Subject: Delivery robots for our restaurants

Dear design office,

We run a chain of restaurants and want self-driving robots that carry dishes between kitchen and tables. Each should have three trays above a loading deck, and an upright advertising display that guests see as it approaches. We need about 2,000 a year, at a middle price. Our own technicians repair them, so a worn wheel or a tired battery must be changed with hand tools, without taking the body apart.

Each of the four levels carries 10 kg, 40 kg in all, even if the 10 kg stands near a tray's edge. A level must take a 350 x 320 mm serving tray with dishes 170 mm high, and be reached from either side of the aisle.

Our narrowest aisles are 650 mm wide, and the robot has to turn on the spot within a 750 mm circle. Please keep it under 1.4 m tall, so that staff see over it, and under 65 kg empty, because two people lift it into a van.

It drives at up to 1 m/s, indoors, over ramps of 1 in 14 and door sills of 12 mm. Floors are greasy at times, dishes spill, and everything is wiped down daily. It must notice chair legs and feet ahead and on both sides, and have some view behind. Fully loaded on a damp floor, it must stop from full speed within 0.8 m, and it must stop if it runs into someone. Staff tap in the table while standing in front of it. The emergency stop has to bear a 150 N push.

One charge lasts an 8-hour shift. Recharging takes at most 5 hours, at a dock or by plug.

The advertising panel is the one we already stock: 21.5 inches, upright, 292 x 496 x 11 mm, with VESA 200 x 200 holes.

Kind regards,
Head of Operations

# The design

**What the robot has to survive**

I plan for 55 kg empty, so 95 kg loaded. I size the drive for a 5 degree slope, a little steeper than 1 in 14. Climbing takes 81 N, rolling resistance at 2 % takes 19 N, and a start at 0.3 m/s2 takes 28 N. That is 128 N in all. The worst tray load is 100 N placed 20 mm from the rear edge.

**Decisions**

1. **One column at the front, with trays cantilevered behind it.** The column is about 89 mm deep and carries the display on its face. The trays stay open on three sides.
   - A central column of the same depth would split the load space into halves about 200 mm long, too short for a 320 mm serving tray.
   - Four corner posts would spare the cantilever, but stand where people reach in.
   - Tray rims lie at 530, 750 and 970 mm. From each mat to the lowest point of the tray above there are 192 mm.

2. **The lidar looks out under the column.** At about 230 mm it meets chair legs and shins. Uprights carried straight down would stand in front of it. The column therefore rests on four 25 mm posts, hidden in two wedge-shaped piers behind the lidar. This leaves 202 degrees open ahead and 55 astern. The price is an overhang: the uprights stand about 240 mm ahead of the front posts, so two steel foot beams carry them back. Depth cameras and ultrasonic sensors add to the view ahead.

3. **The body stands on four casters, and sprung wheels drive it.**
   - Wheels fixed in the frame would hang about 6.5 mm in the air with the front casters on a 12 mm sill.
   - Each drive wheel therefore trails on its own arm, with 15 mm of travel up and down.
   - The damper's spring gives 90 N x 133/100 = 120 N at the wheel. With about 25 N of wheel and arm weight, the tyre presses with 145 N.
   - Twice that on both wheels would be 580 N, more than the empty robot's 540 N, and would lift it off its casters.
   - The pivot lies ahead of the wheel and 58 mm up, so driving forward adds 0.58 of the traction to the tyre's load. Braking takes the same share away.
   - A 50 mm roller, 8 mm above the floor, meets a step before the casters do.

4. **Direct-drive hub motors.** Each wheel needs 128 N x 0.07 m / 2 = 4.5 N m at up to 136 rpm. The motor gives 5 N m rated and 10 peak. A geared motor would have to share about 98 mm between wheel and battery box with the swing arm and the frame's web, and would add gears to maintain. The wheel runs on two 6002 bearings. Flats on its C45 axle take the torque between two clamp bars.

5. **A steel skeleton of folded S355.** Bottom plate 4 mm, side frames and column 3 mm, upper plate 2 mm. The uprights are channels of 46 x 34 mm. With all three trays loaded at the rear edge, each takes about 68 N m at its foot. Over a section modulus of 1,670 mm3 that is 41 MPa.

6. **Die-cast trays.** At 6,000 a year a die pays, and the two arms under each tray are cast with it in aluminium A380. Edge load and tray weight put about 22 N m on each arm. Over the 19 mm from bolt to lower edge, that pulls each of its two M6 bolts with about 0.6 kN.

7. **A tilted head with the touch screen.** It leans back 35 degrees towards a standing person. The stop button sits on its crown, backed by a 2 mm steel plate, with ribs of the rear shell beneath to bear a hard push.

8. **Skins that shed spills.** The shells are ABS, 3 mm thick on the column and deck, 3.5 mm in the skirt and 2.5 mm in the head. Thermoformed shells would need their bosses, ribs and screw wells added. Over the middle 248 mm, each rear panel but the topmost reaches 6 mm up behind the next, so liquid runs down outside. Further out, and round the tray arms, the seams are open and still need a seal. 

9. **Power and stopping.** A 25.6 V, 20 Ah battery stands low at the rear, against the column's weight. The shift averages an estimated 54 W. A contact strip in the bumper, which runs right round, and the stop button both act on the motor driver's quick-stop line. The button's second contact cuts drive power 1.8 s later.

**Leads**

The loom rises through the piers, with bushings where it passes the metal plates below and above them, runs forward under the deck, and goes up the column through rubber combs. Motor leads hang in a free loop for the arm's travel. The skirt's own harness ends in two plugs that a hand reaches under its hem.

**Making, at 2,000 a year**

- Frame, brackets and arms: laser-cut and bent, with pin holes reamed, those of the welded pivot forks after welding. No press tools.
- Posts, axles, pivot tubes: turned.
- Trays, hubs, hub covers: die-cast with draft, and machined only at seats, grooves and holes.
- Shells: injection moulded. One mould makes both middle rear panels.
- Tyres: NBR, vulcanised onto the hub and keyed in a groove.
- Windows and mats: die-cut or laser-cut from sheet.
- Bought: motor parts, bearings, dampers, casters, battery, driver, computers, sensors and screens.

**Assembly**

1. Fit casters, roller and speakers to the bottom plate, then the side frames with their posts.
2. Hang in the drive modules.
3. Add battery, motor driver, boards, charging parts, and the mid plate with lidar and camera.
4. Lower the skirt and push in its plugs.
5. Hook the welded column under its two rear screws, then fit the front pair.
6. Fit deck, rear panels, trays, neck bracket, display and head.
7. Slide in the front shell, then add sensor windows and mats.

**Service**

A wheel drops out after two M6 screws and an in-line plug. The battery comes out below after its plug and four M4 screws. A caster unscrews from below, with a thin 32 mm spanner on its hexagon. For the column, two screws come out and two are slackened; it then slides 14 mm aft and lifts off.

**Check against the brief**

The model that follows still lacks the holding brakes, the wider base, the side sensors, the larger battery, charging in time while switched on, the larger display opening, fuses within reach and the rear panels' seals asked for here; all of them hold up its release.

- Levels and payload: 350 x 320 x 170 mm fits on all four. Uprights and tray bolts hold the edge load by the sums above, even with the loads at one rear corner, which roughly doubles them on that side, to 82 of 355 MPa and to 1.2 of the 11.6 kN proof load of an M6 bolt of class 8.8; the cast arms, the foot beams, the fatigue of the uprights' welds and the column's sway are to be tested.
- Reach from either side: met, both sides are open behind the column, at least 182 mm high above each rim.
- Aisle: met, 484 mm wide, 83 mm free on each side.
- Turning circle: met, about 680 mm. The bumper's rear corners set it, 10 mm further out than the skirt's.
- Height: met, 1,265 mm.
- Mass: met as drawn, about 55 kg. The brakes, wider base, side sensors and larger battery must stay within the remaining 10 kg.
- Speed: met, 1 m/s at 136 rpm.
- Ramp: torque met; grip to be tested on a dry ramp, missed on a greasy one. Fully loaded, a start up 5 degrees needs an estimated friction of 0.35, so ramps must be dry and taken forwards. Braking at 0.3 m/s2 on the way down needs (81 + 28 - 19) N / (290 N - 0.58 x 90 N) = 0.38. Greasy ramps need a gritted covering that keeps 0.45, to leave some reserve; will the restaurants lay it?
- Sill: to be tested. It will want a run-up of about 0.4 to 0.5 m/s.
- View: met for chair legs and shins, ahead and at the sides as far back as the drive wheels' axles. Toes lie below the lidar's plane: ahead they are left to the cameras, to be tested; at the sides they are missed. Low ultrasonic sensors in both sides of the skirt must find them. Their number and their places beside the wheels have to be worked out, then tested; the skirt's eight-pole plug has no pole left for them. Some view behind: met, by the lidar's 55 degrees astern. Two rear quarters of about 50 degrees each are blind to the lidar; there the same sensors must also find chair legs and shins beside the skirt, back to its rear corners.
- Stopping: at friction 0.3 the wheels hold 74 N, which gives 0.78 m/s2 and 0.64 m. To be tested.
- Stop on contact: provided right round; to be tested. A bumper at the front only would miss people behind the robot, and beside it as it turns. Steel tongues back the skirt ahead and at the rear; from the drive wheels back round the rear corners nothing does, so the test must show that the strip closes there too. The lower dock contact lies at 72 mm, 6 mm clear of the bumper's upper edge. The bumper stands 6 mm further out than the contacts, so the dock's spring pins, pressed in, still stand 10 mm out of its face.
- Table entry: met, by the touch screen.
- Stop button at 150 N: to be tested.
- Shift: 460 usable Wh / 54 W = 8.5 h, to be tested. Holding the new brakes off may add at most 460 Wh / 8 h - 54 W = 3.5 W on average. That would use up the reserve; if the test falls short, the advertising display must be dimmed further. A pack that has lost more than 6 % by ageing no longer holds the 54 W x 8 h = 432 Wh, so a larger one has to be worked out with the wider base.
- Charging: met with the electronics off, 20 Ah / 5 A = 4 h, by dock or plug; missed while they run. Without the wheels they take about 45 W, or 1.8 A, and 20 Ah / 3.2 A is over 6 h. They must be cut to 25 W meanwhile, or the charger must give 5.8 A. A larger battery needs more charging current still.
- Grease, spills and wiping: to be tested, once the rear panels' open seams are sealed.
- Display panel: it fits, 292 x 496 x 11 mm on VESA 200 x 200 holes. But the front shell's opening, 262 x 472 mm, covers the rim and the corners of the 268 x 476 mm picture; it must be enlarged and get square corners.
- Repairs: met for drive wheels, battery and casters. The casters screw into nuts welded to the bottom plate; loose nuts would have to be held from above, under the skirt. The fuses do lie there, so changing one means lifting off the column, the skirt and the mid plate first. That stays open: the fuses must move within reach from outside.
- Volume: processes chosen for 2,000 a year.
- Price: not costed; that must be done before release. What figure do you call a middle price?

Two more dangers remain. There is no holding brake, so a robot that is switched off can roll. Each drive wheel needs a spring-applied brake of at least 1.5 x 81 N x 0.07 m / 2 = 4.3 N m, half of the slope's pull being added for worn or greasy linings, with hand release. The hub is full, and under 10 mm lie between it and the arm, so room for the brake is to be worked out with the wider base asked for below. And with the wheels held, a push of roughly 55 N on the face of an empty robot begins to lift its front casters. Sideways at the same height, with the casters only 135 mm from the middle, about (540 - 2 x 145) N x 135 mm / 1,170 mm = 29 N begins to lift those on one side. What push topples it has to be worked out and tested; casters further apart, both lengthways and across, must raise it. Whether the front casters stay down on a ramp, with all loads at the rear edge, must be worked out too. The skirt has little room left for casters further apart, so the base must grow, by at most (750 - 680) / 2 = 35 mm all round.

design.py (build123d, millimetres) builds the pieces and their assembly, and ends with product, the parts list, where each made piece names the folder of its shop programs. Its other words: bodies: what moves as one, the first standing still; joins: how the copies of a body hold; joints: a tree, each at 0 in the pose drawn; stops: copies that meet at the end of a range; loops: pins that close a linkage; rolls: how it runs on the floor; springs: their two ends; cables: drawn only; order: each copy with the way it comes from, and how far; show: about six seconds of the product at work; along: threaded on before the wire is fixed; carries: the load of its use; yearly: how many are made in a year; spec: the ratings, loads, sizes and flows of such a product; drives: what moves each axis; tools: tool points with their payload. Part 1 of 4:

FILE: design.py
"""Restaurant delivery robot: a sprung two-wheel base, a display column with three trays, and a fixed head."""

import math
from functools import cache

from build123d import *


UP, DOWN, FORE, AFT = Vector(0, 0, 1), Vector(0, 0, -1), Vector(0, -1, 0), Vector(0, 1, 0)
ACROSS = Vector(1, 0, 0)
SIDES = (1, -1)  # the robot's left (+x), then its right

# Fasteners
CLEAR = {3: 3.4, 4: 4.5, 5: 5.5, 6: 6.6, 8: 9, 10: 11}  # clearance holes
CLINCH = {4: (5.4, 7.9, 2), 5: (6.4, 8.7, 2), 6: (8.7, 11, 4)}  # shank, body, height
HEADS = {"cap": {3: (5.5, 3), 4: (7, 4), 6: (10, 6), 8: (13, 8)},
         "button": {3: (5.7, 1.65), 4: (7.6, 2.2), 5: (9.5, 2.75), 6: (10.5, 3.3)},
         "pan": {2.9: (5.5, 2.4), 3: (5.6, 2.4), 3.5: (6.6, 2.9), 4.2: (8, 3.5)}}
NUTS = {4: (7, 3.2, 1.8), 6: (10, 5.2, 1.8), 8: (13, 6.8, 2.4)}  # flats, height, nylon ring
PITCH = {3: 0.5, 4: 0.7, 5: 0.8, 6: 1, 8: 1.25, 10: 1.5, 16: 1}
SHOULDERS = {8: (6, 11, 4.58, 2.6, 13, 5.5, 3.3), 10: (8, 13, 6.25, 2.8, 16, 7, 4.2)}  # ISO 7379: thread, neck and head, each across and long; socket
SPACER_T, STANDOFF_D = 3, {3: 4.2, 4: 7.1}  # a spacer lifts each nut off a shoulder screw's neck; self-clinching standoffs
PILOT = 0.8  # of a tapping screw's diameter
LEAD_IN, FIT = 0.5, 0.05  # chamfer, and the play of a pin in its reamed hole
FRAME_STEEL, SHEET_STEEL, SHEET_ALLOY = "structural steel S355", "steel DC01", "aluminium 5052-H32"

# Mouldings
WALL, SKIRT_WALL, HEAD_WALL, RIB = 3, 3.5, 2.5, 1.8
GAP = 0.4  # between two shells
PANE = 1.5  # windows and flaps, and the rebates that they lie in
DRAFT = 1

# Skirt
SKIRT = [(42, 234, 270, 277), (168, 228.4, 267.2, 274.4), (174, 228, 266.6, 273.9), (180, 227.2, 265, 272.7),
         (217, 222, 254.5, 265.5), (252.5, 219.5, 252, 263)]  # height, half width, front, rear
SKIRT_FULL, REAR_FULL = 4.5, 7  # how square the front and the rear corners are
SLOT_Z = 217  # floor of the lidar slot
SLOT_BLEND = [(-5, 0.4), (-2.4, -0.4), (-0.8, -1.7), (0, -3.4)]  # its edge is rounded: height from the floor, reach beyond the skirt
PIER = [(63, -22), (260, 16), (260, 300), (176, 300), (63, 83)]  # leaves 202 degrees ahead and 55 astern
PIER_NOSE, PIER_DRAFT = 20, 3
LIDAR_Y, LIDAR_CAP, LIDAR_TOP = -40, 70, 236
LIDAR_BASE, LIDAR_BASE_H, LIDAR_HOLES = 77, 15, 62
COVER_SIZE, COVER_Y, COVER_OPENING = (112, 170), -55, (96, 120)
SEAM_X, SEAM_GROOVE, COVER_WING_Y = 85, (1.2, 0.7), -19  # ahead of the piers the cover is wider, and its seam runs on up their faces, front and rear
LIDAR_SEAL, LIDAR_SEAL_R = (90, LIDAR_CAP - 0.6, 1), 20  # stuck under the cover, it grips the lidar: across, bore, thickness
COVER_SCREWS = [(x, COVER_Y + y) for x in (-44, 44) for y in (-74, 74)]
SONAR_X, SONAR_Z, SONAR_D, SONAR_SLANT = (-135, -104, 104, 135), 193, 22, 18
EYE_Z, EYE_SIZE = 192, (84, 17)  # window of the base camera
HATCH_Z, HATCH_SIZE, HATCH_R, HATCH_MOUTH = 147, (56, 30), 10, (50, 25)
NAIL_NOTCH, NAIL_DEEP = (10, 16), 2.4  # it runs on under the end of the hatch
TETHER_D, TETHER_HOLE, ANCHOR_D, ANCHOR_L = 2.2, 3, 4.2, 3  # a moulded stem with a barbed end keeps each flap on the robot
HATCH_TETHER, HATCH_OPEN, HATCH_BARB = (0, 8), 28, 0.4
DOCK_Z, DOCK_SIZE, DOCK_PITCH, DOCK_SUNK = (72, 96), (76, 7, 4), 50, 1  # both above the bumper
TERMINAL_X, TERMINAL_D, TERMINAL_H, TERMINAL_THREAD, TERMINAL_HOLE = -33, 6, 4, 5.5, 6.5  # a boss through the wall takes the lead, metal on metal
TAG_T, TAG_L, TAG_BARREL, WAVE_T = 0.8, 9.5, 4, 0.5  # its ring terminal and spring washer
BUMPER = [(39, 2), (42, 6.3), (50.5, 8.4), (59, 7), (62, 3)]  # height, reach beyond the skirt
BUMPER_Z = 50.5
TAPE_H, TAPE_T, TAPE_X = 10, 2.6, 97  # contact strip in the bumper, and where its lead goes in
GLOW_Z, GLOW_H, GLOW_T, GLOW_GAP = 66, 10, 2.5, 120  # light strip inside the foot of the skirt
WELL_D, WELL_DRAFT = 10, 2  # screw wells, at their floor

# Column and deck
BODY_HALF, BODY_FRONT, BODY_REAR, BODY_FULL, BODY_Z = 220, 254, 264, 4, 253.5
SEAM_Y, COVE_R, DECK_Z, DECK_SEAM_Y, DECK_EDGE_R = -203, 75, 310, -77, 2
BEND_Z, BEND_R = 977, 138  # the front leans back into the shoulders on this arc
SHOULDER_SEAM = [(-203, 977), (-196, 1020), (-179, 1055), (-163.5, 1075), (-149, 1095), (-142.5, 1110), (-141, 1125)]
BACK_HALF, BACK_Y, BACK_R = 193, -165, 40
BACK_TOP = [(193, -165, 1016), (194.5, -160, 1040), (194.5, -148, 1060), (193.5, -133, 1078), (190, -126, 1090),
            (182, -126, 1100), (168, -132, 1108), (158, -141, 1112), (152, -150, 1113.5)]  # half width, y, z
BACK_FOOT = [(193, -165, 385), (194, -165, 370), (197.5, -165, 355), (205, -165, 340), (218, -165, 326), (230, -165, 316)]
SCREEN_Z, SCREEN_SIZE, SCREEN_CROWN, SCREEN_R = 717, (262, 472), 9, 36
SCREEN_Y, SURROUND, SURROUND_R = -238.5, (15, 16.5), 6  # edge of the opening; width and depth of the slope round it, and its blend into the front
SHELL_SCREW_X, SHELL_PILOTS, SHELL_RIBS_Z = 110, (33.5, 31.5), (290, 400, 440)
COLLAR = [(130, -215), (143, -186), (144, -120)]  # the front shell is open behind the head: half width, y
COLLAR_Z, VISOR_Y = 1065, -162  # the upper panel reaches into that opening
SHELL_WAY = [(0, -50, -33), (0, -200, 0)]  # so it comes off down the head's back, and then forward under the chin
SENSOR_Z, SENSOR_SIZE, SENSOR_R = (346, 560, 780, 1000), (275, 24), 3
SENSOR_PLAY = 0.8  # round each window in its rebate
SENSOR_OPENING, SENSOR_BOARD, SENSOR_SCREW_X, SENSOR_BOSS = (170, 14), (204, 24), 95, 8
RECEIVER_X, BOOT_SIZE, BOOT_HOLE = 30, (18, 11, 9.8), (14, 7)  # a rubber boot shades each receiver from the emitters
LAP_HALF, LAP_H, LAP_T = 124, 6, 1.8  # each rear panel reaches up behind the next, to shed spills
PANEL_SCREW_Z = {"lower": (378, 470), "middle": (590, 690), "upper": (980, 1012)}
DECK_FRONT_Y, DISH, DISH_Z, DISH_SLOPE = -172, (210, 122, 254), 298, 6  # dish: half width, front, rear
DECK_SCREWS, DECK_RIBS_Y = [(-100, -80), (100, -80), (0, 90), (-100, 190), (100, 190)], (-45, 15, 125, 160, 215)
DECK_RISE, ACCESS_D, ACCESS_HEAD = 8, 16, (20, 1.5)  # its standoffs; plugged holes over the screws that hold the column
WELL_PLUG = (13, 6, 15)  # closes each screw well of the deck, flush: shank across and long, head

# Trays, from the top of the rim
TRAY_Z, TRAY_SIZE, TRAY_R, TRAY_FRONT = (530, 750, 970), (426, 398), 60, -160
TRAY_PITCH = TRAY_Z[1] - TRAY_Z[0]
TRAY_Y = TRAY_FRONT + TRAY_SIZE[1] / 2
TRAY_RIM, TRAY_FLOOR, TRAY_WALL, TRAY_DRAFT = 23, 12, 3.6, 3
TRAY_STEP_Y, TRAY_STEP, TRAY_LIP = 147, 6, 122  # the rim is lower at the rear corners, and stands full height again between them
LUG_W, LUG_DEEP, LUG_WEB, LUG_TAPER_Y = 32, 38, 4, (-100, 60)
LUG_BOLT_X, LUG_BOLT_Z, LUG_THREAD = 8, -19, 15
TRAY_RIBS_X, TRAY_RIBS_Y = (-48, 48), (-70, 35, 140)
MAT_T, TRAY_MAT, DECK_MAT = 2, (408, 380, 52), (398, 358, 70)

# Head, in its own frame: x across, y up the face, z out of it
HEAD_TILT = 35
HEAD = Plane((0, -213, 1167), x_dir=(1, 0, 0), z_dir=(0, -math.cos(math.radians(HEAD_TILT)), math.sin(math.radians(HEAD_TILT))))
HEAD_FULL, HEAD_DEEP, HEAD_WEDGE = 3.6, 62, 0.176  # the seam lies at z = -HEAD_DEEP - HEAD_WEDGE * y
BEZEL_HALF, BEZEL_CHIN, BEZEL_CROWN = (145, 150.5, 154, 155.5), (-103, -114), (103, 154)  # from the face to the seam
DOME = [(0, 155.5, -114, 154), (7, 154, -107, 152.5), (13, 150, -99, 148), (17.5, 143.5, -91, 142), (20, 135, -83, 134), (21, 126, -75, 125)]
FACE_SIZE, FACE_T, FACE_LEDGE = (278, 193), 2, 4
FACE_LCD, FACE_CAMERA_Y = (229, 149, 4.5), 86
CHIN_SIZE, CHIN_ALONG, SLIT_X, SLIT_SIZE = (86, 18), 22, -73, (4, 14)
TOP_EYE_D, TOP_EYE_ALONG, STOP_ALONG, STOP_DISH = 36, 34, 76, 40
EAR_SIZE, EAR_Z, EAR_X, EAR_T = (56, 14), -50, 158, 7
USB_Y, USB_FLAP, USB_MOUTH = 78, (52, 14), (15, 7.5)
USB_SCREWS, USB_EAR_Z = [(-17, 0), (17, 0)], 8
USB_TETHER, USB_OPEN, USB_NOTCH, USB_RELIEF = (-23.4, 0), 16, (8, 8), (5, 0.7)  # a nail gets under the thinned end of the flap
STOP_HOLE, STOP_SUNK, STOP_HEAD, STOP_RISE, STOP_TRAVEL = 16.2, 0.5, 24, 20.5, 4
HEAD_SCREWS = [(x, y) for x in (-127, 127) for y in (-32, 32)]
CARRIER_Z, CARRIER_T, CARRIER_HALF = -12, 1.5, 110
CARRIER_SCREWS = [(x, y) for x in (-70, 70) for y in (-84, 84)]
CHIN_CAMERA_BACK, TOP_CAMERA_BACK = 30, 26  # from the outside of the bezel to each camera's flange
MIC_SPOTS = [(x, y) for x in (-1, 1) for x, y in ((28 * x, -13), (45 * x, 0), (28 * x, 13))]
MIC_SCREW_X, MIC_RISE, TOP_CAMERA_HOLES = 36, 16, 26
MIC_DUCT_D, MIC_DUCT_BORE = 7, 5  # a rubber duct seals each microphone to its port
TOP_EYE_LAND, MIC_LAND, LAND_FLANK, LAND_ROOT = 39, 8, 70, 1  # flat seats inside the crown: across; their flanks in degrees, and where these end in the wall
ANDROID_SIZE, ANDROID_HOLES, EAR_BOARD, EAR_HOLES = (120, 80), (110, 70), (40, 20), 30
STOP_PLATE, STOP_RIBS_X, STOP_RIB_Y, STOP_RIB_H = (48, 38, 2), (27, 35), (118, 155), 34  # under the stop button
HEAD_PLATE, HEAD_PLATE_T = [(72, -70), (112, -38), (118, -15), (118, 58)], 4  # spreads the neck's hold over the rear shell
ANTENNA_SPOTS = [(-70, 95), (70, 95), (0, 112)]
NECK_SCREWS, NECK_SLOT, NECK_SLOT_Y, NECK_HALF = [(x, y) for x in (-60, 60) for y in (-62, -35)], (70, 28), -50, 80

# Running gear
WHEEL_D, TRACK, TYRE_W, TYRE_CROWN = 140, 368, 45, 4
CASTER_X, CASTER_Y, CASTER_D, CASTER_W, CASTER_TRAIL = 135, (-195, 190), 63, 58, 20
CASTER_H, CASTER_STEM = 84, 15
ROLLER_Y, ROLLER_D, ROLLER_W, ROLLER_LIFT = -232, 50, 24, 8
AXLE_Z, ROLLER_Z = WHEEL_D / 2, ROLLER_LIFT + ROLLER_D / 2

# Hub motor, along its axle from the inner side
TYRE_Z = 3
HUB_X = TRACK / 2 - TYRE_Z - TYRE_W / 2
HUB_D, HUB_BORE, HUB_Z, HUB_END, HUB_WEB = 116, 104, 4, 47, 3
HUB_SCREW_PCD, HUB_SCREWS, HUB_THREAD, HUB_HOLE = 110, 6, 8, 10
BEARING_D, BEARING_W, BEARING_Z, BOSS_D = 32, 9, (5.5, 34), 39  # 6002
BEARING_SEAT, END_FLOAT = BEARING_D - 0.02, 0.2  # N7, with retaining compound against the hub's warming; the inner rings slide on the axle, h6
SEAL_D, SEAL_W, SEAL_Z = 26, 7, -3
RIM_GROOVE = (17, 23, 1.5)  # the tyre is vulcanised into it: from, to, depth
SPIGOT_END, O_RING_Z, O_RING_CORD, O_RING_GROOVE = 11, 7.5, 1.5, (2.1, 1.15)
STACK_Z, STACK_W, STATOR_D, MAGNET_D, YOKE_D, POLES, SLOTS = 13, 24, 92, 93, 97, 20, 24
SLOT_R, TOOTH_W = (32, 43.5), 5.6  # the teeth are parallel, and the slots widen outward
HUB_STEP_D = 100  # the magnet ring's yoke rests on this step
AXLE_D, AXLE_BORE, AXLE_END, AXLE_FLATS, MOTOR_CABLE_D = 15, 8, (-42.5, 43), 12, 7
COLLAR_D, STATOR_SEAT, STATOR_Z, STATOR_WEB_Z = 20, 18, 22, 24
LEAD_SLOT, LEAD_Z, LEAD_FLOOR = (7.6, 6), 18.2, 1  # the wires enter the bore through a slot in the collar
SLEEVE_T, SLEEVE_L, SLEEVE_FOOT = 0.4, 10, 2  # its lining reaches past the edges at both ends
STATOR_SHAFT = STATOR_SEAT - 0.03  # keyed, and set in retaining compound
KEY_W, KEY_L, KEY_Z, KEY_DEEP = 4, 10, 27.5, 2.5

# Suspension
# The body stands on its four casters. Each drive wheel trails on an arm of its own, and a spring presses it to the floor with 145 N;
# driving presses it down harder, and a body that begins to pitch unloads the spring, and so falls back.
ARM_X, ARM_W, ARM_LOW, ARM_TOP, ARM_EYE_R = CASTER_X, 30, -18, 21, 12
ARM_WEB_Y, ARM_NOSE_R, AXLE_PLAY = (-74, 27), 14, 0.15  # ahead of the web the cheeks dip to the pivot, where its tube ties them
PIVOT_Y, PIVOT_Z, SWING = -100, 58, 9  # degrees each way: the wheel goes 15 mm over or under the plane of the casters
PIVOT_D, PIVOT_L, TUBE_D, TUBE_L, BUSH_D = 10, 50, 18, 41.6, 12
TOWER_W, TOWER_Z, TOWER_PLATE, TOWER_PITCH = 50, (100, 186), 86, (68, 62)  # fork and fork plate make a box on the side frame
DAMPER_EYE, DAMPER_L, DAMPER_LEAN, PIN_D, PIN_L, SPRING_SEAT = Vector(0, 46, 64), 120, 22, 8, 30, (20, 100)  # it leans aft, past the post
DAMPER_WAY = UP.rotate(Axis.X, -DAMPER_LEAN)
DAMPER_TOP = DAMPER_EYE + DAMPER_WAY * DAMPER_L
FORK_L, FORK_PITCH = 46, 28
CLAMP_SIZE, CLAMP_PITCH = (18, 48, 12), 32
BUFFER_Y, BUFFER_D, BUFFER_H, STOP_W, STOP_H, STOP_PITCH = -6, 15, 15, 40, 33, 20
ROLLER_SCREWS = (29, 12)  # from the roller's middle, across and along

# Base frame
STEEL, BOARD_T = 3, 1.6
PLATE_Z, PLATE_T, PLATE_PLAN = CASTER_H, 4, (222, 258, 260, 125, 70)  # half width, front, rear, corner radii
PLATE_TOP = PLATE_Z + PLATE_T
WHEEL_NOTCH = [(105, -128), (230, -128), (230, 104), (105, 104), (105, 20), (88, 20), (88, -24), (105, -24)]  # room for the arm, and a bay for the motor's lead
BACKSTOPS = [(60, -265, 0), (192, -229.5, 45), (223, -159, 81), (105, 272, 180)]  # tongues of the plate end 1 mm behind the skirt, and take the bumper's blows: x, y, degrees from ahead
BACKSTOP_W, BACKSTOP_Z, BACKSTOP_SLANT = 36, 48, 15  # they slant past the light strip
HARNESS_NOTCH, NOTCH_W, TRIM_T, TRIM_LIP = (102, -251), 20, 1.5, 4  # the skirt's leads pass the plate here, behind its edge and in an edge trim
WEB_X, FRAME_FOOT_X, FRAME_EDGE_X, FRAME_TOP, FRAME_HALF = 107, 84, 168, 196, 210
FRAME_SCREWS = [(93, y) for y in (-192, -105, 100, 190)]
FAN_AT, FAN_SIZE, FAN_T, FAN_PITCH, GUARD_T = (-176, 152), 60, 15, 50, 1.6
POST_X, POST_Y, POST_D, POST_THREAD, POST_HOLE = 145, (45, 190), 25, 16, 21
POST_PAD, POST_PAD_T = 40, 6  # one over and one under the frame's flange
MID_T, MID_HALF, MID_Y, MID_SCREWS = 2, 129, (-227, 205), [(x, y) for x in (-122, 122) for y in (-185, 0, 120)]
MID_TOP = FRAME_TOP + MID_T
SKIRT_SCREWS = [(-155, -190, FRAME_TOP), (155, -190, FRAME_TOP), (-45, 190, MID_TOP), (45, 190, MID_TOP), (0, -216.5, MID_TOP)]
LOOM_HOLES, LOOM_D = [(88, 45), (-88, 45)], 25
MOTOR_LEAD_HOLES, MOTOR_LEAD_D = [(62, -52), (-62, -52)], 16
BATTERY_HOLE, SPEAKER_HOLE = (0, -50), (140, 165)  # bushed: in the bottom plate; in each side frame
BATTERY_SIZE, BATTERY_Y, BATTERY_Z, BOX_T, BOX_FLANGE_X, PAD_T = (122.4, 244.4, 140), 100, 46, 1.5, 82, 5.4
BATTERY_PLAY, BATTERY_SOCKET_Z = 1, 23  # its socket lies under the bottom plate, where a hand pulls the plug
BOX_HALF, BATTERY_TOP, PAD_SIZE, PAD_FREE = BATTERY_SIZE[0] / 2 + BATTERY_PLAY, BATTERY_Z + BATTERY_SIZE[2], (100, 150, 8), 8
BOX_SCREWS, LID_SCREWS = ([(x, BATTERY_Y + y) for x in (-74, 74) for y in ys] for ys in ((-100, 100), (-70, 70)))
DRIVER_SIZE, DRIVER_Y, DRIVER_HOLES = (150, 97, 31), -128, (140, 70)
SHELF_RISE, SHELF_T, SHELF_Y, SHELF_HALF, STANDOFF_H = 40, 2, (-212, -38), 95, 8
SHELF_SCREWS, SHELF_Z = [(-78, -200), (78, -200), (-30, -68), (30, -68)], PLATE_TOP + SHELF_RISE
BOARD_Z = SHELF_Z + STANDOFF_H
POWER_SIZE, POWER_Y, CONTROL_SIZE, CONTROL_Y, BOARD_MARGIN = (184, 96), -88, (140, 62), -172, 5
POWER_PLUGS = {"battery": (-30, 36), "driver": (54, 26), "charger": (-84, 31), "dock": (-84, 18), "switch": (8, 10), "stop": (76, 34),
               "display": (-36, -12), "android": (24, -12), "computer": (-36, -34), "control": (63, -41), "driver logic": (72, 22)}
CONTROL_PLUGS = {"skirt": (40, -25), "fan": (63, -8), "power": (41, 25), "computer": (18, 25), "battery": (3, 25), "driver": (-14, 25), "trays": (-44, 25)}
TRAY_PLUGS, EAR_PLUG = {"in": (70, 0), "out": (50, 0)}, (0, -6)
DRIVER_SOCKETS, DRIVER_SOCKET_Z = {"right": -51, "bus": -12, "power": 14, "left": 51}, 15
COMPUTER_SOCKETS, COMPUTER_SOCKET_Z = {"camera": -54, "power": -36, "network": -18, "lidar": 0, "control": 18, "spare": 36, "service": 54}, -10
COMPUTER_SIZE, COMPUTER_Y, COMPUTER_HOLES = (140, 80, 26), -172, (120, 60)
CAMERA_SIZE, CAMERA_PITCH, CAMERA_DROP = (90, 25, 25), 45, 6
SPEAKER_AT, SPEAKER_SIZE, SPEAKER_PITCH = (182, 140), 66, 52
PORT_Y, PORT_HALF, PORT_T, PORT_SCREWS = 265, 36, 2, [(-28, 238), (28, 238)]
PORT_LEAN = (15, 35)  # the bracket leans out over the dock shield: so far, in this height
SHIELD_HALF, SHIELD_Z, SHIELD_RIBS_X, SHIELD_PLAY = 76, (58, 106), (-15, 0, 15), 0.5  # it parts the dock's terminals from the steel, and its ribs back the contacts
SHIELD_SCREWS, SHIELD_LUG, SHIELD_RIB = [(-48, 250), (48, 250)], (16, 20), 2.2
PORT_X = 12  # the charge socket and the power switch stand side by side, close behind the hatch
HARNESS_AT = {"Skirt socket": (66, -228), "Dock socket": (-70, 243)}  # they face down: the skirt's two plugs are pulled under its hem

# Column frame
UPPER_Z, UPPER_T, UPPER_PLAN = 254, 2, (211, 246, 255, 125, 72)
UPPER_TOP, DECK_SEAT, POST_L = UPPER_Z + UPPER_T, UPPER_Z + DECK_RISE, UPPER_Z - FRAME_TOP - POST_PAD_T
POSTS = [(s * POST_X, y) for s in SIDES for y in POST_Y]
KEYHOLE = 14  # the column hooks under the slackened rear screws, which keep it from tipping forward
CHANNEL_W, UPRIGHT_Y, UPRIGHT_Z = 46, (-214, -180), (UPPER_TOP + 2 * STEEL, 1022)
BEAM_H, BEAM_Y, GUSSET_H, GUSSET_Y = 30, (-208, 225), 52, (-168, -130)
CROSS_Z, CROSS_H, CROSS_DEEP, NECK_BOLT_X = (SENSOR_Z[0], 670, SENSOR_Z[3]), 40, 20, (-60, 0, 60)
PANEL_SIZE, PANEL_Y, GLASS_SIZE, VESA = (292, 496, 11), -221.5, (284, 490, 3), (200, 200)
MOUNT_T, MOUNT_H, MOUNT_SCREW_Y, MOUNT_SCREW_Z = 1.5, 320, -211, (SCREEN_Z - 110, SCREEN_Z + 110)  # ahead of the rear panels, where a straight driver reaches
MOUNT_EAR = (14, 28)  # on the uprights' flanges, round those screws
SCALER_SIZE, SCALER_Z, SCALER_HOLES = (100, 60), 770, (90, 50)
LOOM_Y, NECK_Y = -187, -181  # the cables run up the column, and through the neck
LANES = {"display": (54, 4), "stop": (61, 3.5), "android": (68, 4), "left": (76, 2.5), "right": (-76, 2.5), "network": (-38, 5), "video": (3, 5)}  # x, diameter
COMB_SIZE, COMB_LIP, COMB_NOTCH = (168, 26, 3), 5, (-63, 18)  # the notch passes the tray bus: x, width


def seat(at, way, across=None):
    """A plane through a point, its z along way."""
    return Plane(Vector(at), x_dir=across, z_dir=way)


def within(frame, face):
    """A plane of a sub-assembly, as it stands in the robot."""
    return Plane(frame.location * face.location)


def spots(face, points):
    """Planes like this one, at points of it."""
    return [seat(face.from_local_coords(point), face.z_dir, face.x_dir) for point in points]


def grid(width, height, centre=(0, 0)):
    return [(centre[0] + x * width / 2, centre[1] + y * height / 2) for x in (-1, 1) for y in (-1, 1)]


def ring(d, count):
    return [(d / 2 * math.cos(k * math.tau / count), d / 2 * math.sin(k * math.tau / count)) for k in range(count)]


def pierce(face, points, d, depth):
    """Holes in the part that is being built, down from a plane."""
    add([Solid.make_cylinder(d / 2, depth, at.reverse()) for at in spots(face, points)], mode=Mode.SUBTRACT)


def cone(at, way, d, length, draft=DRAFT):
    """A boss or core pin: d across at its tip, growing along way."""
    return Solid.make_cone(d / 2, d / 2 + length * math.tan(math.radians(draft)), length, seat(at, way))


def pilots(face, points, screw, depth, relief=0):
    """Cored holes for tapping screws in the part that is being built, down from a plane; deep ones begin with a relief."""
    tip = PILOT * screw - (depth - relief) * math.tan(math.radians(DRAFT / 2))
    for d, deep in [(tip, depth)] + ([(screw + 0.2, relief)] if relief else []):
        add([cone(at.origin - at.z_dir * deep, at.z_dir, d, deep, DRAFT / 2) for at in spots(face, points)], mode=Mode.SUBTRACT)


def rounded(width, height, r):
    """A rectangle with round corners; a slot or a disc where r is half its height."""
    with BuildSketch() as shape:
        if 2 * r < height:
            RectangleRounded(width, height, r)
        elif width > height:
            SlotOverall(width, height)
        else:
            Circle(height / 2)
    return shape.face()


def pocket(face, size, r, depth, way=None, reach=12):
    """What a rebate or opening takes out of a wall: from depth under a plane, outward along way."""
    way = Vector(way or face.z_dir)
    floor = seat(face.origin - way * depth / way.dot(face.z_dir), face.z_dir, face.x_dir)
    return Solid.extrude(floor * rounded(*size, r), way * reach)


def rib(start, end, way, height, thick=RIB, draft=DRAFT / 2):
    """A rib whose free edge runs from start to end, thickening along way to its root."""
    start, end = Vector(start), Vector(end)
    tip, root = thick / 2 - min(height, 12) * math.tan(math.radians(draft)), thick / 2 + max(height - 12, 0) * math.tan(math.radians(draft))
    with BuildPart() as blade:
        with BuildSketch(seat(start, end - start, way)):
            Polygon((0, -tip), (height, -root), (height, root), (0, tip), align=None)
        extrude(amount=(end - start).length)
    return blade.solid()


def strip(points, t):
    """Section of a bent sheet whose middle follows the points; the inside radius is one thickness."""
    points = [Vector(p) for p in points]
    ways = [(b - a).normalized() for a, b in zip(points, points[1:])]
    lefts = [Vector(-w.Y, w.X) for w in ways]
    mitres = [lefts[0], *((a + b) / (1 + a.dot(b)) for a, b in zip(lefts, lefts[1:])), lefts[-1]]
    sides = {s: [p + m * s * t / 2 for p, m in zip(points, mitres)] for s in (1, -1)}
    with BuildSketch() as section:
        Polygon(*sides[-1], *sides[1][::-1], align=None)
        for k, (a, b) in enumerate(zip(ways, ways[1:]), 1):
            for s, corners in sides.items():
                fillet(section.vertices().sort_by_distance(corners[k])[0], t if s * a.cross(b).Z > 0 else 2 * t)
    return section.face()


def plan(half, front, rear, front_r, rear_r):
    """Outline of a frame plate."""
    with BuildSketch() as shape:
        with Locations((0, (rear - front) / 2)):
            Rectangle(2 * half, front + rear)
        fillet(shape.vertices().group_by(Axis.Y)[0], front_r)
        fillet(shape.vertices().group_by(Axis.Y)[-1], rear_r)
    return shape.face()


def turned(profile):
    """A solid of revolution about z, from (diameter, z) corners; a third number rounds the corner."""
    with BuildPart() as body:
        with BuildSketch(Plane.XZ) as section:
            Polygon(*[(d / 2, z) for d, z, *_ in profile], align=None)
            for d, z, r in (corner for corner in profile if len(corner) == 3):
                fillet(section.vertices().sort_by_distance((d / 2, z))[0], r)
        revolve(axis=Axis.Z)
    return body.part


def half_outline(half, deep, full, y=0, z=0, slope=0, steps=20):
    """Half of a squarish oval about (0, y): full 2 is an ellipse, 7 nearly a rectangle."""
    turns = [math.pi * k / steps for k in range(steps + 1)]
    radii = [(abs(math.cos(t)) ** full + abs(math.sin(t)) ** full) ** (-1 / full) for t in turns]
    flat = [(half * r * math.cos(t), y + deep * r * math.sin(t)) for t, r in zip(turns, radii)]
    way = Vector(0, 1, slope) * (deep * math.pi / steps)
    return Edge.make_spline([Vector(u, v, z + slope * v) for u, v in flat], [way, -way], parameters=list(range(steps + 1)), scale=False)


def outline(half, front, rear, full, y=0, z=0, slope=0):
    return Wire([half_outline(half, -front, full[0], y, z, slope), half_outline(half, rear, full[1], y, z, slope)])


def slab(y0, y1, z0, z1, half=300):
    return Solid.make_box(2 * half, y1 - y0, z1 - z0, Plane((-half, y0, z0)))


# Skirt


def skirt_row(z):
    """Half width, front and rear of the skirt at a height."""
    low, high = next(((a, b) for a, b in zip(SKIRT, SKIRT[1:]) if z <= b[0]), SKIRT[-2:])
    return [a + (b - a) * (z - low[0]) / (high[0] - low[0]) for a, b in zip(low[1:], high[1:])]


def skirt_outline(z, out=0):
    return outline(*(size + out for size in skirt_row(z)), (SKIRT_FULL, REAR_FULL), z=z)


def skirt_band(z0, z1, out):
    return Solid.make_loft([skirt_outline(z0, out), skirt_outline(z1, out)], ruled=True)


def skirt_face(z, x=None, y=None, side=-1):
    """The plane that touches the skirt at a height: at x on its front (-1) or rear (1), or at y on a side."""
    def spot(z, step):
        half, front, rear = skirt_row(z)
        if y is not None:
            return Vector(side * half * (1 - (abs(y + step) / front) ** SKIRT_FULL) ** (1 / SKIRT_FULL), y + step, z)
        deep, full = (front, SKIRT_FULL) if side < 0 else (rear, REAR_FULL)
        return Vector(x + step, side * deep * (1 - (abs(x + step) / half) ** full) ** (1 / full), z)
    at, along = spot(z, 0), spot(z, 1) - spot(z, -1)
    normal = along.cross(spot(z + 1, 0) - spot(z - 1, 0))
    return seat(at, normal * math.copysign(1, normal.dot(Vector(at.X, at.Y))), along)


EYE_FACE, HATCH_FACE = skirt_face(EYE_Z, 0), skirt_face(HATCH_Z, 0, side=1)
DOCK_FACES = [skirt_face(z, 0, side=1) for z in DOCK_Z]


def well(x, y, floor, top, inset):
    """A screw well, open upward; floor is the face that the screw's head bears on."""
    return cone((x, y, floor - inset), UP, WELL_D + 2 * inset, top - floor + inset, WELL_DRAFT)


@cache
def skirt_body(inset=0):
    """All that the skirt encloses, inset from its outside."""
    heights = [SKIRT[0][0] - inset, *(row[0] for row in SKIRT[1:-1]), SKIRT[-1][0] - inset]
    sunk = inset or -SLOT_BLEND[0][0]
    with BuildPart() as slot:
        add(slab(-320, 320, SLOT_Z - sunk, SLOT_Z + 60))
        if not inset:
            add(Solid.make_loft([skirt_outline(SLOT_Z + z, out) for z, out in SLOT_BLEND]), mode=Mode.SUBTRACT)
        with BuildSketch(Plane.XY.offset(SLOT_Z - sunk)) as piers:
            Polygon(*PIER, align=None)
            fillet(piers.vertices().group_by(Axis.X)[0], PIER_NOSE)
            offset(amount=-inset if inset else sunk * math.tan(math.radians(PIER_DRAFT)))
            mirror(about=Plane.YZ)
        extrude(amount=60, dir=UP, taper=PIER_DRAFT, mode=Mode.SUBTRACT)
    with BuildPart() as body:
        add(Solid.make_loft([skirt_outline(z, -inset) for z in heights], ruled=True))
        add(slot.part, mode=Mode.SUBTRACT)
        add([well(x, y, z + SKIRT_WALL, SLOT_Z + 1, inset) for x, y, z in SKIRT_SCREWS], mode=Mode.SUBTRACT)
    return body.part


def skirt_front_openings():
    sonars = [pocket(seat(skirt_face(SONAR_Z, x).origin, FORE, ACROSS), (SONAR_D + 0.2, SONAR_D + 0.2), SONAR_D, 9, reach=18) for x in SONAR_X]
    lead = pocket(seat(skirt_face(BUMPER_Z, TAPE_X).origin, FORE, ACROSS), (5, 5), 5, 5)
    return [*sonars, lead, pocket(EYE_FACE, EYE_SIZE, 9, PANE, FORE), pocket(EYE_FACE, [v - 5 for v in EYE_SIZE], 9, 5, FORE)]


def skirt_rear_openings():
    cuts = [pocket(HATCH_FACE, HATCH_SIZE, HATCH_R, PANE, AFT), pocket(HATCH_FACE, HATCH_MOUTH, HATCH_R - 2.5, 5, AFT),
            pocket(HATCH_FACE.moved(Location((HATCH_SIZE[0] / 2, 0, 0))), NAIL_NOTCH, 4.9, NAIL_DEEP, AFT)]
    for face in DOCK_FACES:
        cuts.append(pocket(face, [v + GAP for v in DOCK_SIZE[:2]], 4, DOCK_SUNK, AFT))
        cuts += [pocket(face.moved(Location((s * DOCK_PITCH / 2, 0, 0))), (CLEAR[3], CLEAR[3]), 2, 5, AFT) for s in SIDES]
        cuts.append(pocket(face.moved(Location((TERMINAL_X, 0, 0))), [TERMINAL_D + 0.5] * 2, TERMINAL_D, 5, AFT))
    return cuts


def cover_outline(grow=0):
    """The lidar's cover, about the middle of its opening: wide ahead of the piers, narrow between them."""
    half, end, wing = COVER_SIZE[0] / 2 + grow, COVER_SIZE[1] / 2 + grow, (SEAM_X + grow, COVER_WING_Y - COVER_Y + grow)
    side = [(wing[0], -end), wing, (half, wing[1]), (half, end)]
    with BuildSketch() as shape:
        Polygon(*[(s * x, y) for s in SIDES for x, y in side[::s]], align=None)
        fillet(shape.vertices().group_by(Axis.Y)[1], 2)
        fillet(shape.vertices().group_by(Axis.Y)[0] + shape.vertices().group_by(Axis.Y)[-1], 12 + grow)
    return shape.face()


def pier_seam(s, start, end):
    """A groove up the face that lies between two corners of a pier."""
    (x0, y0), (x1, y1), (wide, deep) = start, end, SEAM_GROOVE
    foot = seat((s * SEAM_X, y0 + (SEAM_X - x0) * (y1 - y0) / (x1 - x0), SLOT_Z), UP, (s * (x1 - x0), y1 - y0, 0))
    return Solid.extrude(foot * rounded(wide, 2 * deep, 0.4), (foot.y_dir * s * math.tan(math.radians(PIER_DRAFT)) + UP) * 40)


def make_skirt():
    floor, pier_top = Plane.XY.offset(SLOT_Z), Plane.XY.offset(SKIRT[-1][0])
    cover = floor.moved(Location((0, COVER_Y, 0)))
    with BuildPart() as skirt:
        add(skirt_body())
        add(skirt_body(SKIRT_WALL), mode=Mode.SUBTRACT)
        add([cone((x, y, SLOT_Z - 12), UP, 6.4, 10) for x, y in COVER_SCREWS])
        for s in SIDES:  # under the floor of the slot
            add([rib((s * x, -215, SLOT_Z - 10), (s * x, -45, SLOT_Z - 10), UP, 8) for x in (75, 125)])
        add([Solid.extrude(cover.offset(-PANE) * cover_outline(GAP / 2), UP * 3), pocket(cover, COVER_OPENING, 10, SKIRT_WALL + 1, reach=5)], mode=Mode.SUBTRACT)
        add([pier_seam(s, *face) for s in SIDES for face in (PIER[:2], PIER[3:])], mode=Mode.SUBTRACT)
        pilots(seat((0, 0, SLOT_Z - 12), DOWN, ACROSS), [(x, -y) for x, y in COVER_SCREWS], 2.9, 12)
        for x, y, z in SKIRT_SCREWS:
            pierce(Plane.XY.offset(z + SKIRT_WALL), [(x, y)], CLEAR[4], SKIRT_WALL)
        pierce(pier_top, POSTS, POST_D + 1.5, SKIRT_WALL)
        pierce(pier_top, LOOM_HOLES, LOOM_D + 9, SKIRT_WALL)
        for cut in skirt_front_openings() + skirt_rear_openings():
            add(cut, mode=Mode.SUBTRACT)
    return skirt.part


def make_pane(size, r, play=GAP):
    """A flat window that lies in a rebate, its outside on z = 0."""
    with BuildPart() as pane:
        with BuildSketch():
            add(rounded(size[0] - play, size[1] - play, r))
        extrude(amount=-PANE)
    return pane.part


def make_base_window():
    return make_pane((EYE_SIZE[0], EYE_SIZE[1] - 1), 9)


def make_lidar_cover():
    with BuildPart() as cover:
        with BuildSketch():
            add(cover_outline())
        extrude(amount=-PANE)
        pierce(Plane.XY, [(0, LIDAR_Y - COVER_Y)], LIDAR_CAP + 2, PANE)
        pierce(Plane.XY, [(x, y - COVER_Y) for x, y in COVER_SCREWS], 3.3, PANE)
    return cover.part


def make_lidar_seal():
    across, bore, thick = LIDAR_SEAL
    with BuildPart() as seal:
        with BuildSketch():
            RectangleRounded(across, across, LIDAR_SEAL_R)
            Circle(bore / 2, mode=Mode.SUBTRACT)
        extrude(amount=-thick)
    return seal.part


def make_plug_flap(size, r, mouth, mouth_r, reach, tether, tether_l, barb=0):
    """A soft flap whose hollow plug grips in the mouth behind it. A barb, sloped both ways, catches behind the wall."""
    with BuildPart() as flap:
        add(make_pane(size, r))
        with BuildSketch(Plane.XY.offset(-PANE)):
            RectangleRounded(mouth[0] + 0.5, mouth[1] + 0.5, mouth_r + 0.25)
        extrude(amount=-reach)
        if barb:
            with BuildSketch(Plane.XY.offset(-PANE - reach)) as crest:
                RectangleRounded(mouth[0] + 0.5 + 2 * barb, mouth[1] + 0.5 + 2 * barb, mouth_r + 0.25 + barb)
            extrude(crest.sketch, amount=1.5, dir=DOWN, taper=28)
            extrude(crest.sketch, amount=2 * barb, dir=UP, taper=35)
        with BuildSketch(Plane.XY.offset(-PANE)):
            RectangleRounded(mouth[0] - 2.4, mouth[1] - 2.4, mouth_r - 1.2)
        extrude(amount=-reach - 2, mode=Mode.SUBTRACT)
        with Locations(tether):
            add(turned([(0, -PANE), (TETHER_D, -PANE), (TETHER_D, -tether_l), (ANCHOR_D, -tether_l), (TETHER_D - 0.6, -tether_l - ANCHOR_L), (0, -tether_l - ANCHOR_L)]))
    return flap.part


def make_hatch():
    anchor = HATCH_FACE.from_local_coords(HATCH_TETHER).Y - PORT_Y + PORT_T + HATCH_OPEN
    return make_plug_flap(HATCH_SIZE, HATCH_R, HATCH_MOUTH, HATCH_R - 2.5, SKIRT_WALL - PANE + 0.6, HATCH_TETHER, anchor, HATCH_BARB)


def usb_relief():
    return Solid.make_box(10, 20, USB_RELIEF[1] + 1, Plane((USB_FLAP[0] / 2 - USB_RELIEF[0], -10, -PANE - 1)))


def make_usb_flap():
    with BuildPart() as flap:
        add(make_plug_flap((USB_FLAP[0], USB_FLAP[1] - 0.4), 7, USB_MOUTH, 2, 1.5, USB_TETHER, DOME_T + USB_OPEN))
        add(usb_relief(), mode=Mode.SUBTRACT)
    return flap.part


def make_dock_contact():
    length, width, thick = DOCK_SIZE
    terminal = seat((TERMINAL_X, 0, -TERMINAL_H), DOWN, ACROSS)
    with BuildPart() as bar:
        with BuildSketch():
            SlotOverall(length, width)
        extrude(amount=thick)
        with BuildSketch(terminal):
            Circle(TERMINAL_D / 2)
        extrude(amount=-TERMINAL_H)
        pierce(Plane.XY.offset(thick), [(s * DOCK_PITCH / 2, 0) for s in SIDES], 3, thick)
        pierce(terminal, [(0, 0)], 3, TERMINAL_THREAD)
        pierce(terminal, [(0, 0)], 2.5, TERMINAL_HOLE)
    return bar.part


def bumper_half(y0, y1):
    """The halves meet where the skirt is widest, so that each slides on from its own end."""
    with BuildPart() as bumper:
        add(Solid.make_loft([skirt_outline(z, out) for z, out in BUMPER]))
        add(slab(y0, y1, 0, 100), mode=Mode.INTERSECT)
        add(skirt_band(30, 70, 0.05), mode=Mode.SUBTRACT)
        add(skirt_band(BUMPER_Z - TAPE_H / 2 - 0.5, BUMPER_Z + TAPE_H / 2 + 0.5, TAPE_T + GAP), mode=Mode.SUBTRACT)
    return bumper.part


def make_front_bumper():
    return bumper_half(-320, -GAP / 2)


def make_rear_bumper():
    return bumper_half(GAP / 2, 320)


def make_contact_strip():
    with BuildPart() as tape:
        add(skirt_band(BUMPER_Z - TAPE_H / 2, BUMPER_Z + TAPE_H / 2, TAPE_T))
        add(skirt_band(30, 70, 0.05), mode=Mode.SUBTRACT)
        add(slab(0, 320, 0, 100, 0.5), mode=Mode.SUBTRACT)  # its ends meet at the rear
    return tape.part


def make_glow_strip():
    with BuildPart() as lights:
        add(skirt_band(GLOW_Z, GLOW_Z + GLOW_H, -SKIRT_WALL - 0.05))
        add(skirt_band(GLOW_Z - 5, GLOW_Z + GLOW_H + 5, -SKIRT_WALL - GLOW_T), mode=Mode.SUBTRACT)
        add(slab(0, 320, 0, 100, GLOW_GAP / 2), mode=Mode.SUBTRACT)
    return lights.part


# Column


@cache
def ahead_of_seam(gap=0):
    """All that lies in front of the seam between the front shell and what closes it."""
    cove_y, cove_z = SEAM_Y + COVE_R, DECK_Z + COVE_R
    with BuildPart() as region:
        with BuildSketch(Plane.YZ):
            with BuildLine():
                top = Spline([(y + gap, z) for y, z in SHOULDER_SEAM], tangents=[(0, 1), (0, 1)])
                Polyline(top @ 1, ((top @ 1).X, 1250), (-400, 1250), (-400, 150), (DECK_SEAM_Y + gap, 150), (DECK_SEAM_Y + gap, DECK_Z + gap), (cove_y, DECK_Z + gap))
                RadiusArc((cove_y, DECK_Z + gap), (SEAM_Y + gap, cove_z), COVE_R - gap)
                Line((SEAM_Y + gap, cove_z), top @ 0)
            make_face()
        extrude(amount=320, both=True)
    return region.part


def front_section(inset, back, z):
    half = BODY_HALF - inset
    return Wire([half_outline(half, inset - BODY_FRONT, BODY_FULL, back, z), Edge.make_line((-half, back, z), (half, back, z))])


def screen_outline(grow, y):
    """The display's opening: straight sides, crowned ends and round corners."""
    x, z = SCREEN_SIZE[0] / 2 + grow, SCREEN_SIZE[1] / 2 + grow
    with BuildSketch() as opening:
        with BuildLine():
            for s in SIDES:
                ThreePointArc((s * x, s * (z - SCREEN_CROWN)), (0, s * z), (-s * x, s * (z - SCREEN_CROWN)))
                Line((s * x, s * (SCREEN_CROWN - z)), (s * x, s * (z - SCREEN_CROWN)))
        make_face()
        fillet(opening.vertices(), SCREEN_R + grow)
    return seat((0, y, SCREEN_Z), FORE, ACROSS) * opening.face().outer_wire()


@cache
def front_body(inset=0):
    """All that the front shell encloses, inset from its outside, before the seam trims it."""
    r, (wide, deep) = BEND_R - inset, SURROUND
    arc = [math.radians(6 * k) for k in range(15)]
    slope = inset * math.hypot(wide, deep) / deep
    with BuildPart() as body:
        add(Solid.make_loft([front_section(inset, 0, z) for z in (BODY_Z - 20 * inset, BEND_Z)], ruled=True))
        add(Solid.make_loft([front_section(inset, r * (1 - math.cos(t)), BEND_Z + r * math.sin(t)) for t in arc]))
        rows = [(slope - inset * wide / deep, SCREEN_Y + inset), (slope + wide, SCREEN_Y - deep)]
        add(Solid.make_loft([screen_outline(*row) for row in rows], ruled=True), mode=Mode.SUBTRACT)
        if not inset:
            fillet(body.edges(Select.LAST).filter_by(lambda edge: max((edge @ t).Y for t in (0, 1)) < SCREEN_Y - 1), SURROUND_R)
    return body.part


def head_room():
    """What the head takes out of the shoulders."""
    rows = [(-8, DOME[0][1] + 1, DOME[0][2] - 8, DOME[0][3]), *DOME[1:]]
    return Solid.make_loft([head_section(-HEAD_DEEP - 1 - t, -HEAD_WEDGE, half + 0.5, low - 0.3, high + 0.5) for t, half, low, high in rows]).moved(HEAD.location)


def collar(gap=0):
    with BuildPart() as opening:
        with BuildSketch(Plane.XY.offset(COLLAR_Z)):
            Polygon(*[(s * (x - gap), y) for s in SIDES for x, y in COLLAR[::s]], align=None)
        extrude(amount=80)
    return opening.part


def make_front_shell():
    with BuildPart() as inside:  # bosses and ribs
        add([cone((s * SHELL_SCREW_X, UPRIGHT_Y[0], z), FORE, 8, 40, DRAFT / 2) for s in SIDES for z in CROSS_Z[::2]])
        add([rib((-170, -232, z), (170, -232, z), FORE, 22) for z in SHELL_RIBS_Z])
        add(front_body(WALL / 2), mode=Mode.INTERSECT)
    with BuildPart() as shell:
        add(front_body())
        add(front_body(WALL), mode=Mode.SUBTRACT)
        add(ahead_of_seam(), mode=Mode.INTERSECT)
        add(Solid.extrude(Face(screen_outline(0.2, SCREEN_Y - 1)), AFT * 6), mode=Mode.SUBTRACT)
        add(head_room(), mode=Mode.SUBTRACT)
        add(collar(), mode=Mode.SUBTRACT)
        add(inside.part)
        for z, depth in zip(CROSS_Z[::2], SHELL_PILOTS):
            pilots(seat((0, UPRIGHT_Y[0], z), AFT, ACROSS), [(s * SHELL_SCREW_X, 0) for s in SIDES], 4.2, depth, 18)
    return shell.part


def back_section(half, y, z, r):
    k = r * (1 - math.sqrt(0.5))
    return Wire([Edge.make_line((r - half, y, z), (half - r, y, z)), Edge.make_three_point_arc((half - r, y, z), (half - k, y - k, z), (half, y - r, z)),
                 Edge.make_line((half, y - r, z), (-half, y - r, z)), Edge.make_three_point_arc((-half, y - r, z), (k - half, y - k, z), (r - half, y, z))])


def back_loft(rows, way, inset):
    path = Edge.make_spline([Vector(row) for row in rows], tangents=[way, Vector(rows[-1]) - Vector(rows[-2])])
    sections = []
    for k in range(17):
        at, along = path @ (k / 16), path % (k / 16)
        inward = Vector(0, -along.Z, along.Y).normalized() * way.Z * inset
        sections.append(back_section(at.X - inset, at.Y + inward.Y, at.Z + inward.Z, BACK_R - inset))
    return Solid.make_loft(sections)


PANEL_SEAMS = [z - (TRAY_FLOOR + LUG_DEEP) / 2 for z in TRAY_Z]  # behind the trays
PANEL_SPAN = {"lower": (BACK_FOOT[0][2], PANEL_SEAMS[0] - GAP / 2), "middle": (PANEL_SEAMS[0] + GAP / 2, PANEL_SEAMS[1] - GAP / 2),
              "upper": (PANEL_SEAMS[2] + GAP / 2, BACK_TOP[0][2])}
PANEL_SENSOR_Z = {"lower": SENSOR_Z[0], "middle": SENSOR_Z[1], "upper": SENSOR_Z[3]}


@cache
def panel_body(level, inset=0):
    """All that a rear panel encloses, inset from its outside; an inset body runs on past the open ends."""
    low, high = PANEL_SPAN[level]
    low, high = low - 20 * inset * (level != "lower"), high + 20 * inset * (level != "upper")
    with BuildPart() as body:
        add(Solid.extrude(Face(back_section(BACK_HALF - inset, BACK_Y - inset, low, BACK_R - inset)), UP * (high - low)))
        if level != "middle":
            add(back_loft(BACK_FOOT, DOWN, inset) if level == "lower" else back_loft(BACK_TOP, UP, inset))
    return body.part


def panel_lap(level):
    """A tongue behind the upper edge of a rear panel."""
    y, z = BACK_Y - WALL, PANEL_SPAN[level][1]
    with BuildPart() as lap:
        with BuildSketch(Plane.YZ):
            Polygon((y, z - LAP_H), (y, z), (y - GAP, z), (y - GAP, z + LAP_H), (y - GAP - LAP_T, z + LAP_H), (y - GAP - LAP_T, z - LAP_T), align=None)
        extrude(amount=LAP_HALF, both=True)
    return lap.part


def behind_lap(level):
    """Where the next panel stands behind that tongue."""
    z = PANEL_SPAN[level][1]
    return slab(BACK_Y - WALL - GAP, BACK_Y, z, z + TRAY_PITCH, LAP_HALF)


def visor():
    """Where the upper panel reaches on past its seam, up to the head's back."""
    return collar(GAP).split(Plane.XZ.offset(-VISOR_Y), Keep.BOTTOM) - head_room()


def make_rear_panel(level):
    window = seat((0, BACK_Y, PANEL_SENSOR_Z[level]), AFT, ACROSS)
    bosses = [((s * POST_X, UPRIGHT_Y[1], z), 3.5) for s in SIDES for z in PANEL_SCREW_Z[level]]
    bosses += [((s * SENSOR_SCREW_X, BACK_Y - WALL - SENSOR_BOSS, window.origin.Z), 2.9) for s in SIDES]
    with BuildPart() as panel:
        add(panel_body(level))
        add(panel_body(level, WALL), mode=Mode.SUBTRACT)
        add(ahead_of_seam(GAP) - visor() if level == "upper" else ahead_of_seam(GAP), mode=Mode.SUBTRACT)
        for at, screw in bosses:
            length = BACK_Y - WALL - at[1]
            add(cone(at, AFT, 2.1 * screw, length + 0.5))
            pilots(seat(at, FORE), [(0, 0)], screw, length + 0.5)
        for z in PANEL_SCREW_Z[level] if level != "upper" else ():
            add(rib((6 - POST_X, BACK_Y - 11, z), (POST_X - 6, BACK_Y - 11, z), AFT, 9))
        if level != "upper":
            add(panel_lap(level))
        add([pocket(window, SENSOR_SIZE, SENSOR_R, PANE), pocket(window, SENSOR_OPENING, 3, WALL + 1)], mode=Mode.SUBTRACT)
        if level != "middle":  # a driver reaches the front shell's screws here
            pierce(window, [(s * SHELL_SCREW_X, 0) for s in SIDES], 12, WALL)
        notches = [seat((s * POST_X, BACK_Y, z), AFT, ACROSS) for s in SIDES for z in PANEL_SEAMS]
        add([pocket(at, (LUG_W + 2, LUG_DEEP - TRAY_FLOOR + 2), 1, WALL + 2) for at in notches], mode=Mode.SUBTRACT)
    return panel.part


def make_lower_panel():
    return make_rear_panel("lower")


def make_middle_panel():
    return make_rear_panel("middle")


def make_upper_panel():
    return make_rear_panel("upper")


def make_sensor_window():
    return make_pane(SENSOR_SIZE, SENSOR_R, SENSOR_PLAY)


def make_sensor_boot():
    with BuildPart() as boot:
        with BuildSketch():
            RectangleRounded(*BOOT_SIZE[:2], 3)
            RectangleRounded(*BOOT_HOLE, 1, mode=Mode.SUBTRACT)
        extrude(amount=BOOT_SIZE[2])  # it presses on the window
    return boot.part


def deck_outline(z, inset):
    inset += (z - BODY_Z) * math.tan(math.radians(DRAFT))
    return outline(BODY_HALF - inset, BODY_FRONT - inset, BODY_REAR - inset, (BODY_FULL, REAR_FULL), z=z)


@cache
def deck_body(inset=0):
    """All that the deck encloses, inset from its outside."""
    cove_y, cove_z = SEAM_Y + COVE_R, DECK_Z + COVE_R
    dish = [outline(*(size + inset - narrow for size in DISH), (REAR_FULL, REAR_FULL), z=z)
            for z, narrow in ((DISH_Z - inset, DISH_SLOPE + 0.4 * inset), (DECK_Z + 1, -0.5 - 0.1 * inset))]
    with BuildPart() as body:
        add(Solid.make_loft([deck_outline(BODY_Z - inset, inset), deck_outline(DECK_Z + 40, inset)], ruled=True))
        with BuildSketch(Plane.YZ):
            with Locations((cove_y, cove_z)):
                Circle(COVE_R + inset)
                Rectangle(500, 2 * (COVE_R + inset), align=(Align.MIN, Align.CENTER))
        extrude(amount=300, both=True, mode=Mode.SUBTRACT)
        if not inset:
            fillet(body.edges(Select.LAST).sort_by(Axis.Y)[-1], DECK_EDGE_R)
        add(Solid.make_loft(dish, ruled=True), mode=Mode.SUBTRACT)
        add([well(x, y, DECK_SEAT + WALL, DISH_Z + 1, inset) for x, y in DECK_SCREWS], mode=Mode.SUBTRACT)
    return body.part


def make_deck():
    with BuildPart() as lap:  # the front shell's foot closes the sides here
        add(slab(-320, DECK_SEAM_Y + GAP, 200, 400))
        add(Solid.make_loft([deck_outline(200, WALL + 1.2), deck_outline(400, WALL + 0.2)], ruled=True), mode=Mode.SUBTRACT)
        add(slab(-320, DECK_FRONT_Y, 200, 400))
    with BuildPart() as deck:
        add(deck_body())
        add(deck_body(WALL), mode=Mode.SUBTRACT)
        add(lap.part, mode=Mode.SUBTRACT)
        add([rib((-185, y, UPPER_TOP + BEAM_H), (185, y, UPPER_TOP + BEAM_H), UP, 10) for y in DECK_RIBS_Y])  # they rest on the beams
        pierce(Plane.XY.offset(DECK_SEAT + WALL), DECK_SCREWS, CLEAR[4], WALL)
        pierce(Plane.XY.offset(DISH_Z), POSTS, ACCESS_D, WALL)
        pierce(Plane.XY.offset(DISH_Z), POSTS, ACCESS_HEAD[0] + 1, ACCESS_HEAD[1])
        pierce(Plane.XY.offset(DISH_Z), DECK_SCREWS, WELL_PLUG[2] + 1, ACCESS_HEAD[1])
    return deck.part


# Trays


TRAY_PARTING = -TRAY_FLOOR - TRAY_WALL / 2


def tray_outline(z, inset):
    return Plane((0, TRAY_Y, z)) * rounded(TRAY_SIZE[0] - 2 * inset, TRAY_SIZE[1] - 2 * inset, TRAY_R - inset).outer_wire()


def lug_pins(s):
    """What the die cores of an arm's two bolt holes."""
    return [cone((s * POST_X + k * LUG_BOLT_X, UPRIGHT_Y[1] + LUG_THREAD + 1, LUG_BOLT_Z), FORE, 3.8, LUG_THREAD + 1, 2) for k in SIDES]


def make_tray(bored=True):
    lean = lambda z: abs(z - TRAY_PARTING) * math.tan(math.radians(TRAY_DRAFT))
    under, root, rear = -TRAY_FLOOR - TRAY_WALL, UPRIGHT_Y[1], TRAY_FRONT + TRAY_SIZE[1]
    with BuildPart() as arm:  # a channel, deepest at its root
        with BuildSketch(Plane.XZ.offset(-root)):
            Polygon((-LUG_W / 2 + 0.8, -LUG_DEEP), (LUG_W / 2 - 0.8, -LUG_DEEP), (LUG_W / 2, TRAY_PARTING), (LUG_W / 2, -TRAY_FLOOR),
                    (-LUG_W / 2, -TRAY_FLOOR), (-LUG_W / 2, TRAY_PARTING), align=None)
        extrude(amount=rear - 2 - root, dir=AFT)
        with BuildSketch(Plane.YZ):
            Polygon((LUG_TAPER_Y[0], -LUG_DEEP), (rear, -LUG_DEEP), (rear, 2 - TRAY_RIM), (LUG_TAPER_Y[1], 2 - TRAY_RIM), align=None)
        extrude(amount=LUG_W, both=True, mode=Mode.SUBTRACT)
        hollow = LUG_W - 2 * LUG_WEB + 0.6
        for width, start, top in ((hollow, LUG_THREAD - 0.5, under), (hollow, LUG_WEB, LUG_BOLT_Z - 6), (5.2, LUG_WEB, under)):  # it leaves two bosses for the bolts
            with BuildSketch(Plane.XY.offset(-LUG_DEEP)):
                with Locations((0, root + start)):
                    RectangleRounded(width, 600, 2, align=(Align.CENTER, Align.MIN))
            extrude(amount=top + LUG_DEEP, taper=2, mode=Mode.SUBTRACT)
    with BuildPart() as ribs:
        add([arm.part.moved(Location((s * POST_X, 0, 0))) for s in SIDES])
        add([rib((x, TRAY_FRONT + 2, 3 - TRAY_RIM), (x, rear - 2, 3 - TRAY_RIM), UP, 6, 2.8, TRAY_DRAFT) for x in TRAY_RIBS_X])
        add([rib((2 - TRAY_SIZE[0] / 2, y, 3 - TRAY_RIM), (TRAY_SIZE[0] / 2 - 2, y, 3 - TRAY_RIM), UP, 6, 2.8, TRAY_DRAFT) for y in TRAY_RIBS_Y])
    with BuildPart() as corners:
        with BuildSketch(Plane.YZ):
            Polygon((TRAY_STEP_Y, 0), (TRAY_STEP_Y + TRAY_STEP, -TRAY_STEP), (rear, -TRAY_STEP), (rear, 0), align=None)
        extrude(amount=TRAY_SIZE[0], both=True)
        with BuildSketch(Plane.XZ):
            Polygon((TRAY_LIP, 0), (-TRAY_LIP, 0), (-TRAY_LIP - TRAY_STEP, -TRAY_STEP), (TRAY_LIP + TRAY_STEP, -TRAY_STEP), align=None)
        extrude(amount=rear, dir=AFT, mode=Mode.SUBTRACT)
    with BuildPart() as tray:
        add(Solid.make_loft([tray_outline(z, lean(z)) for z in (-TRAY_RIM, TRAY_PARTING, 0)], ruled=True))
        add(Solid.make_loft([tray_outline(-TRAY_FLOOR, 6), tray_outline(1 - TRAY_FLOOR, 4.8), tray_outline(0, 3.5)], ruled=True), mode=Mode.SUBTRACT)
        add(Solid.make_loft([tray_outline(-TRAY_RIM, 3.3), tray_outline(under, 3.8)], ruled=True), mode=Mode.SUBTRACT)
        add(corners.part, mode=Mode.SUBTRACT)
        fillet(tray.edges().filter_by(lambda edge: min((edge @ t).Z for t in (0, 1)) > -TRAY_STEP - 0.001), 0.8)
        add(ribs.part)
        fillet(tray.edges().filter_by(lambda edge: all(abs((edge @ t).Z - under) < 0.001 for t in (0, 0.5, 1))), 1)
        add([pin for s in SIDES for pin in lug_pins(s)], mode=Mode.SUBTRACT)
        if bored:
            bolts = [(s * POST_X + k * LUG_BOLT_X, LUG_BOLT_Z) for s in SIDES for k in SIDES]
            pierce(Plane.XZ.offset(-root), bolts, 6, LUG_THREAD + 1)
    return tray.part


def make_mat(size):
    with BuildPart() as mat:
        with BuildSketch():
            RectangleRounded(*size)
        extrude(amount=MAT_T)
    return mat.part
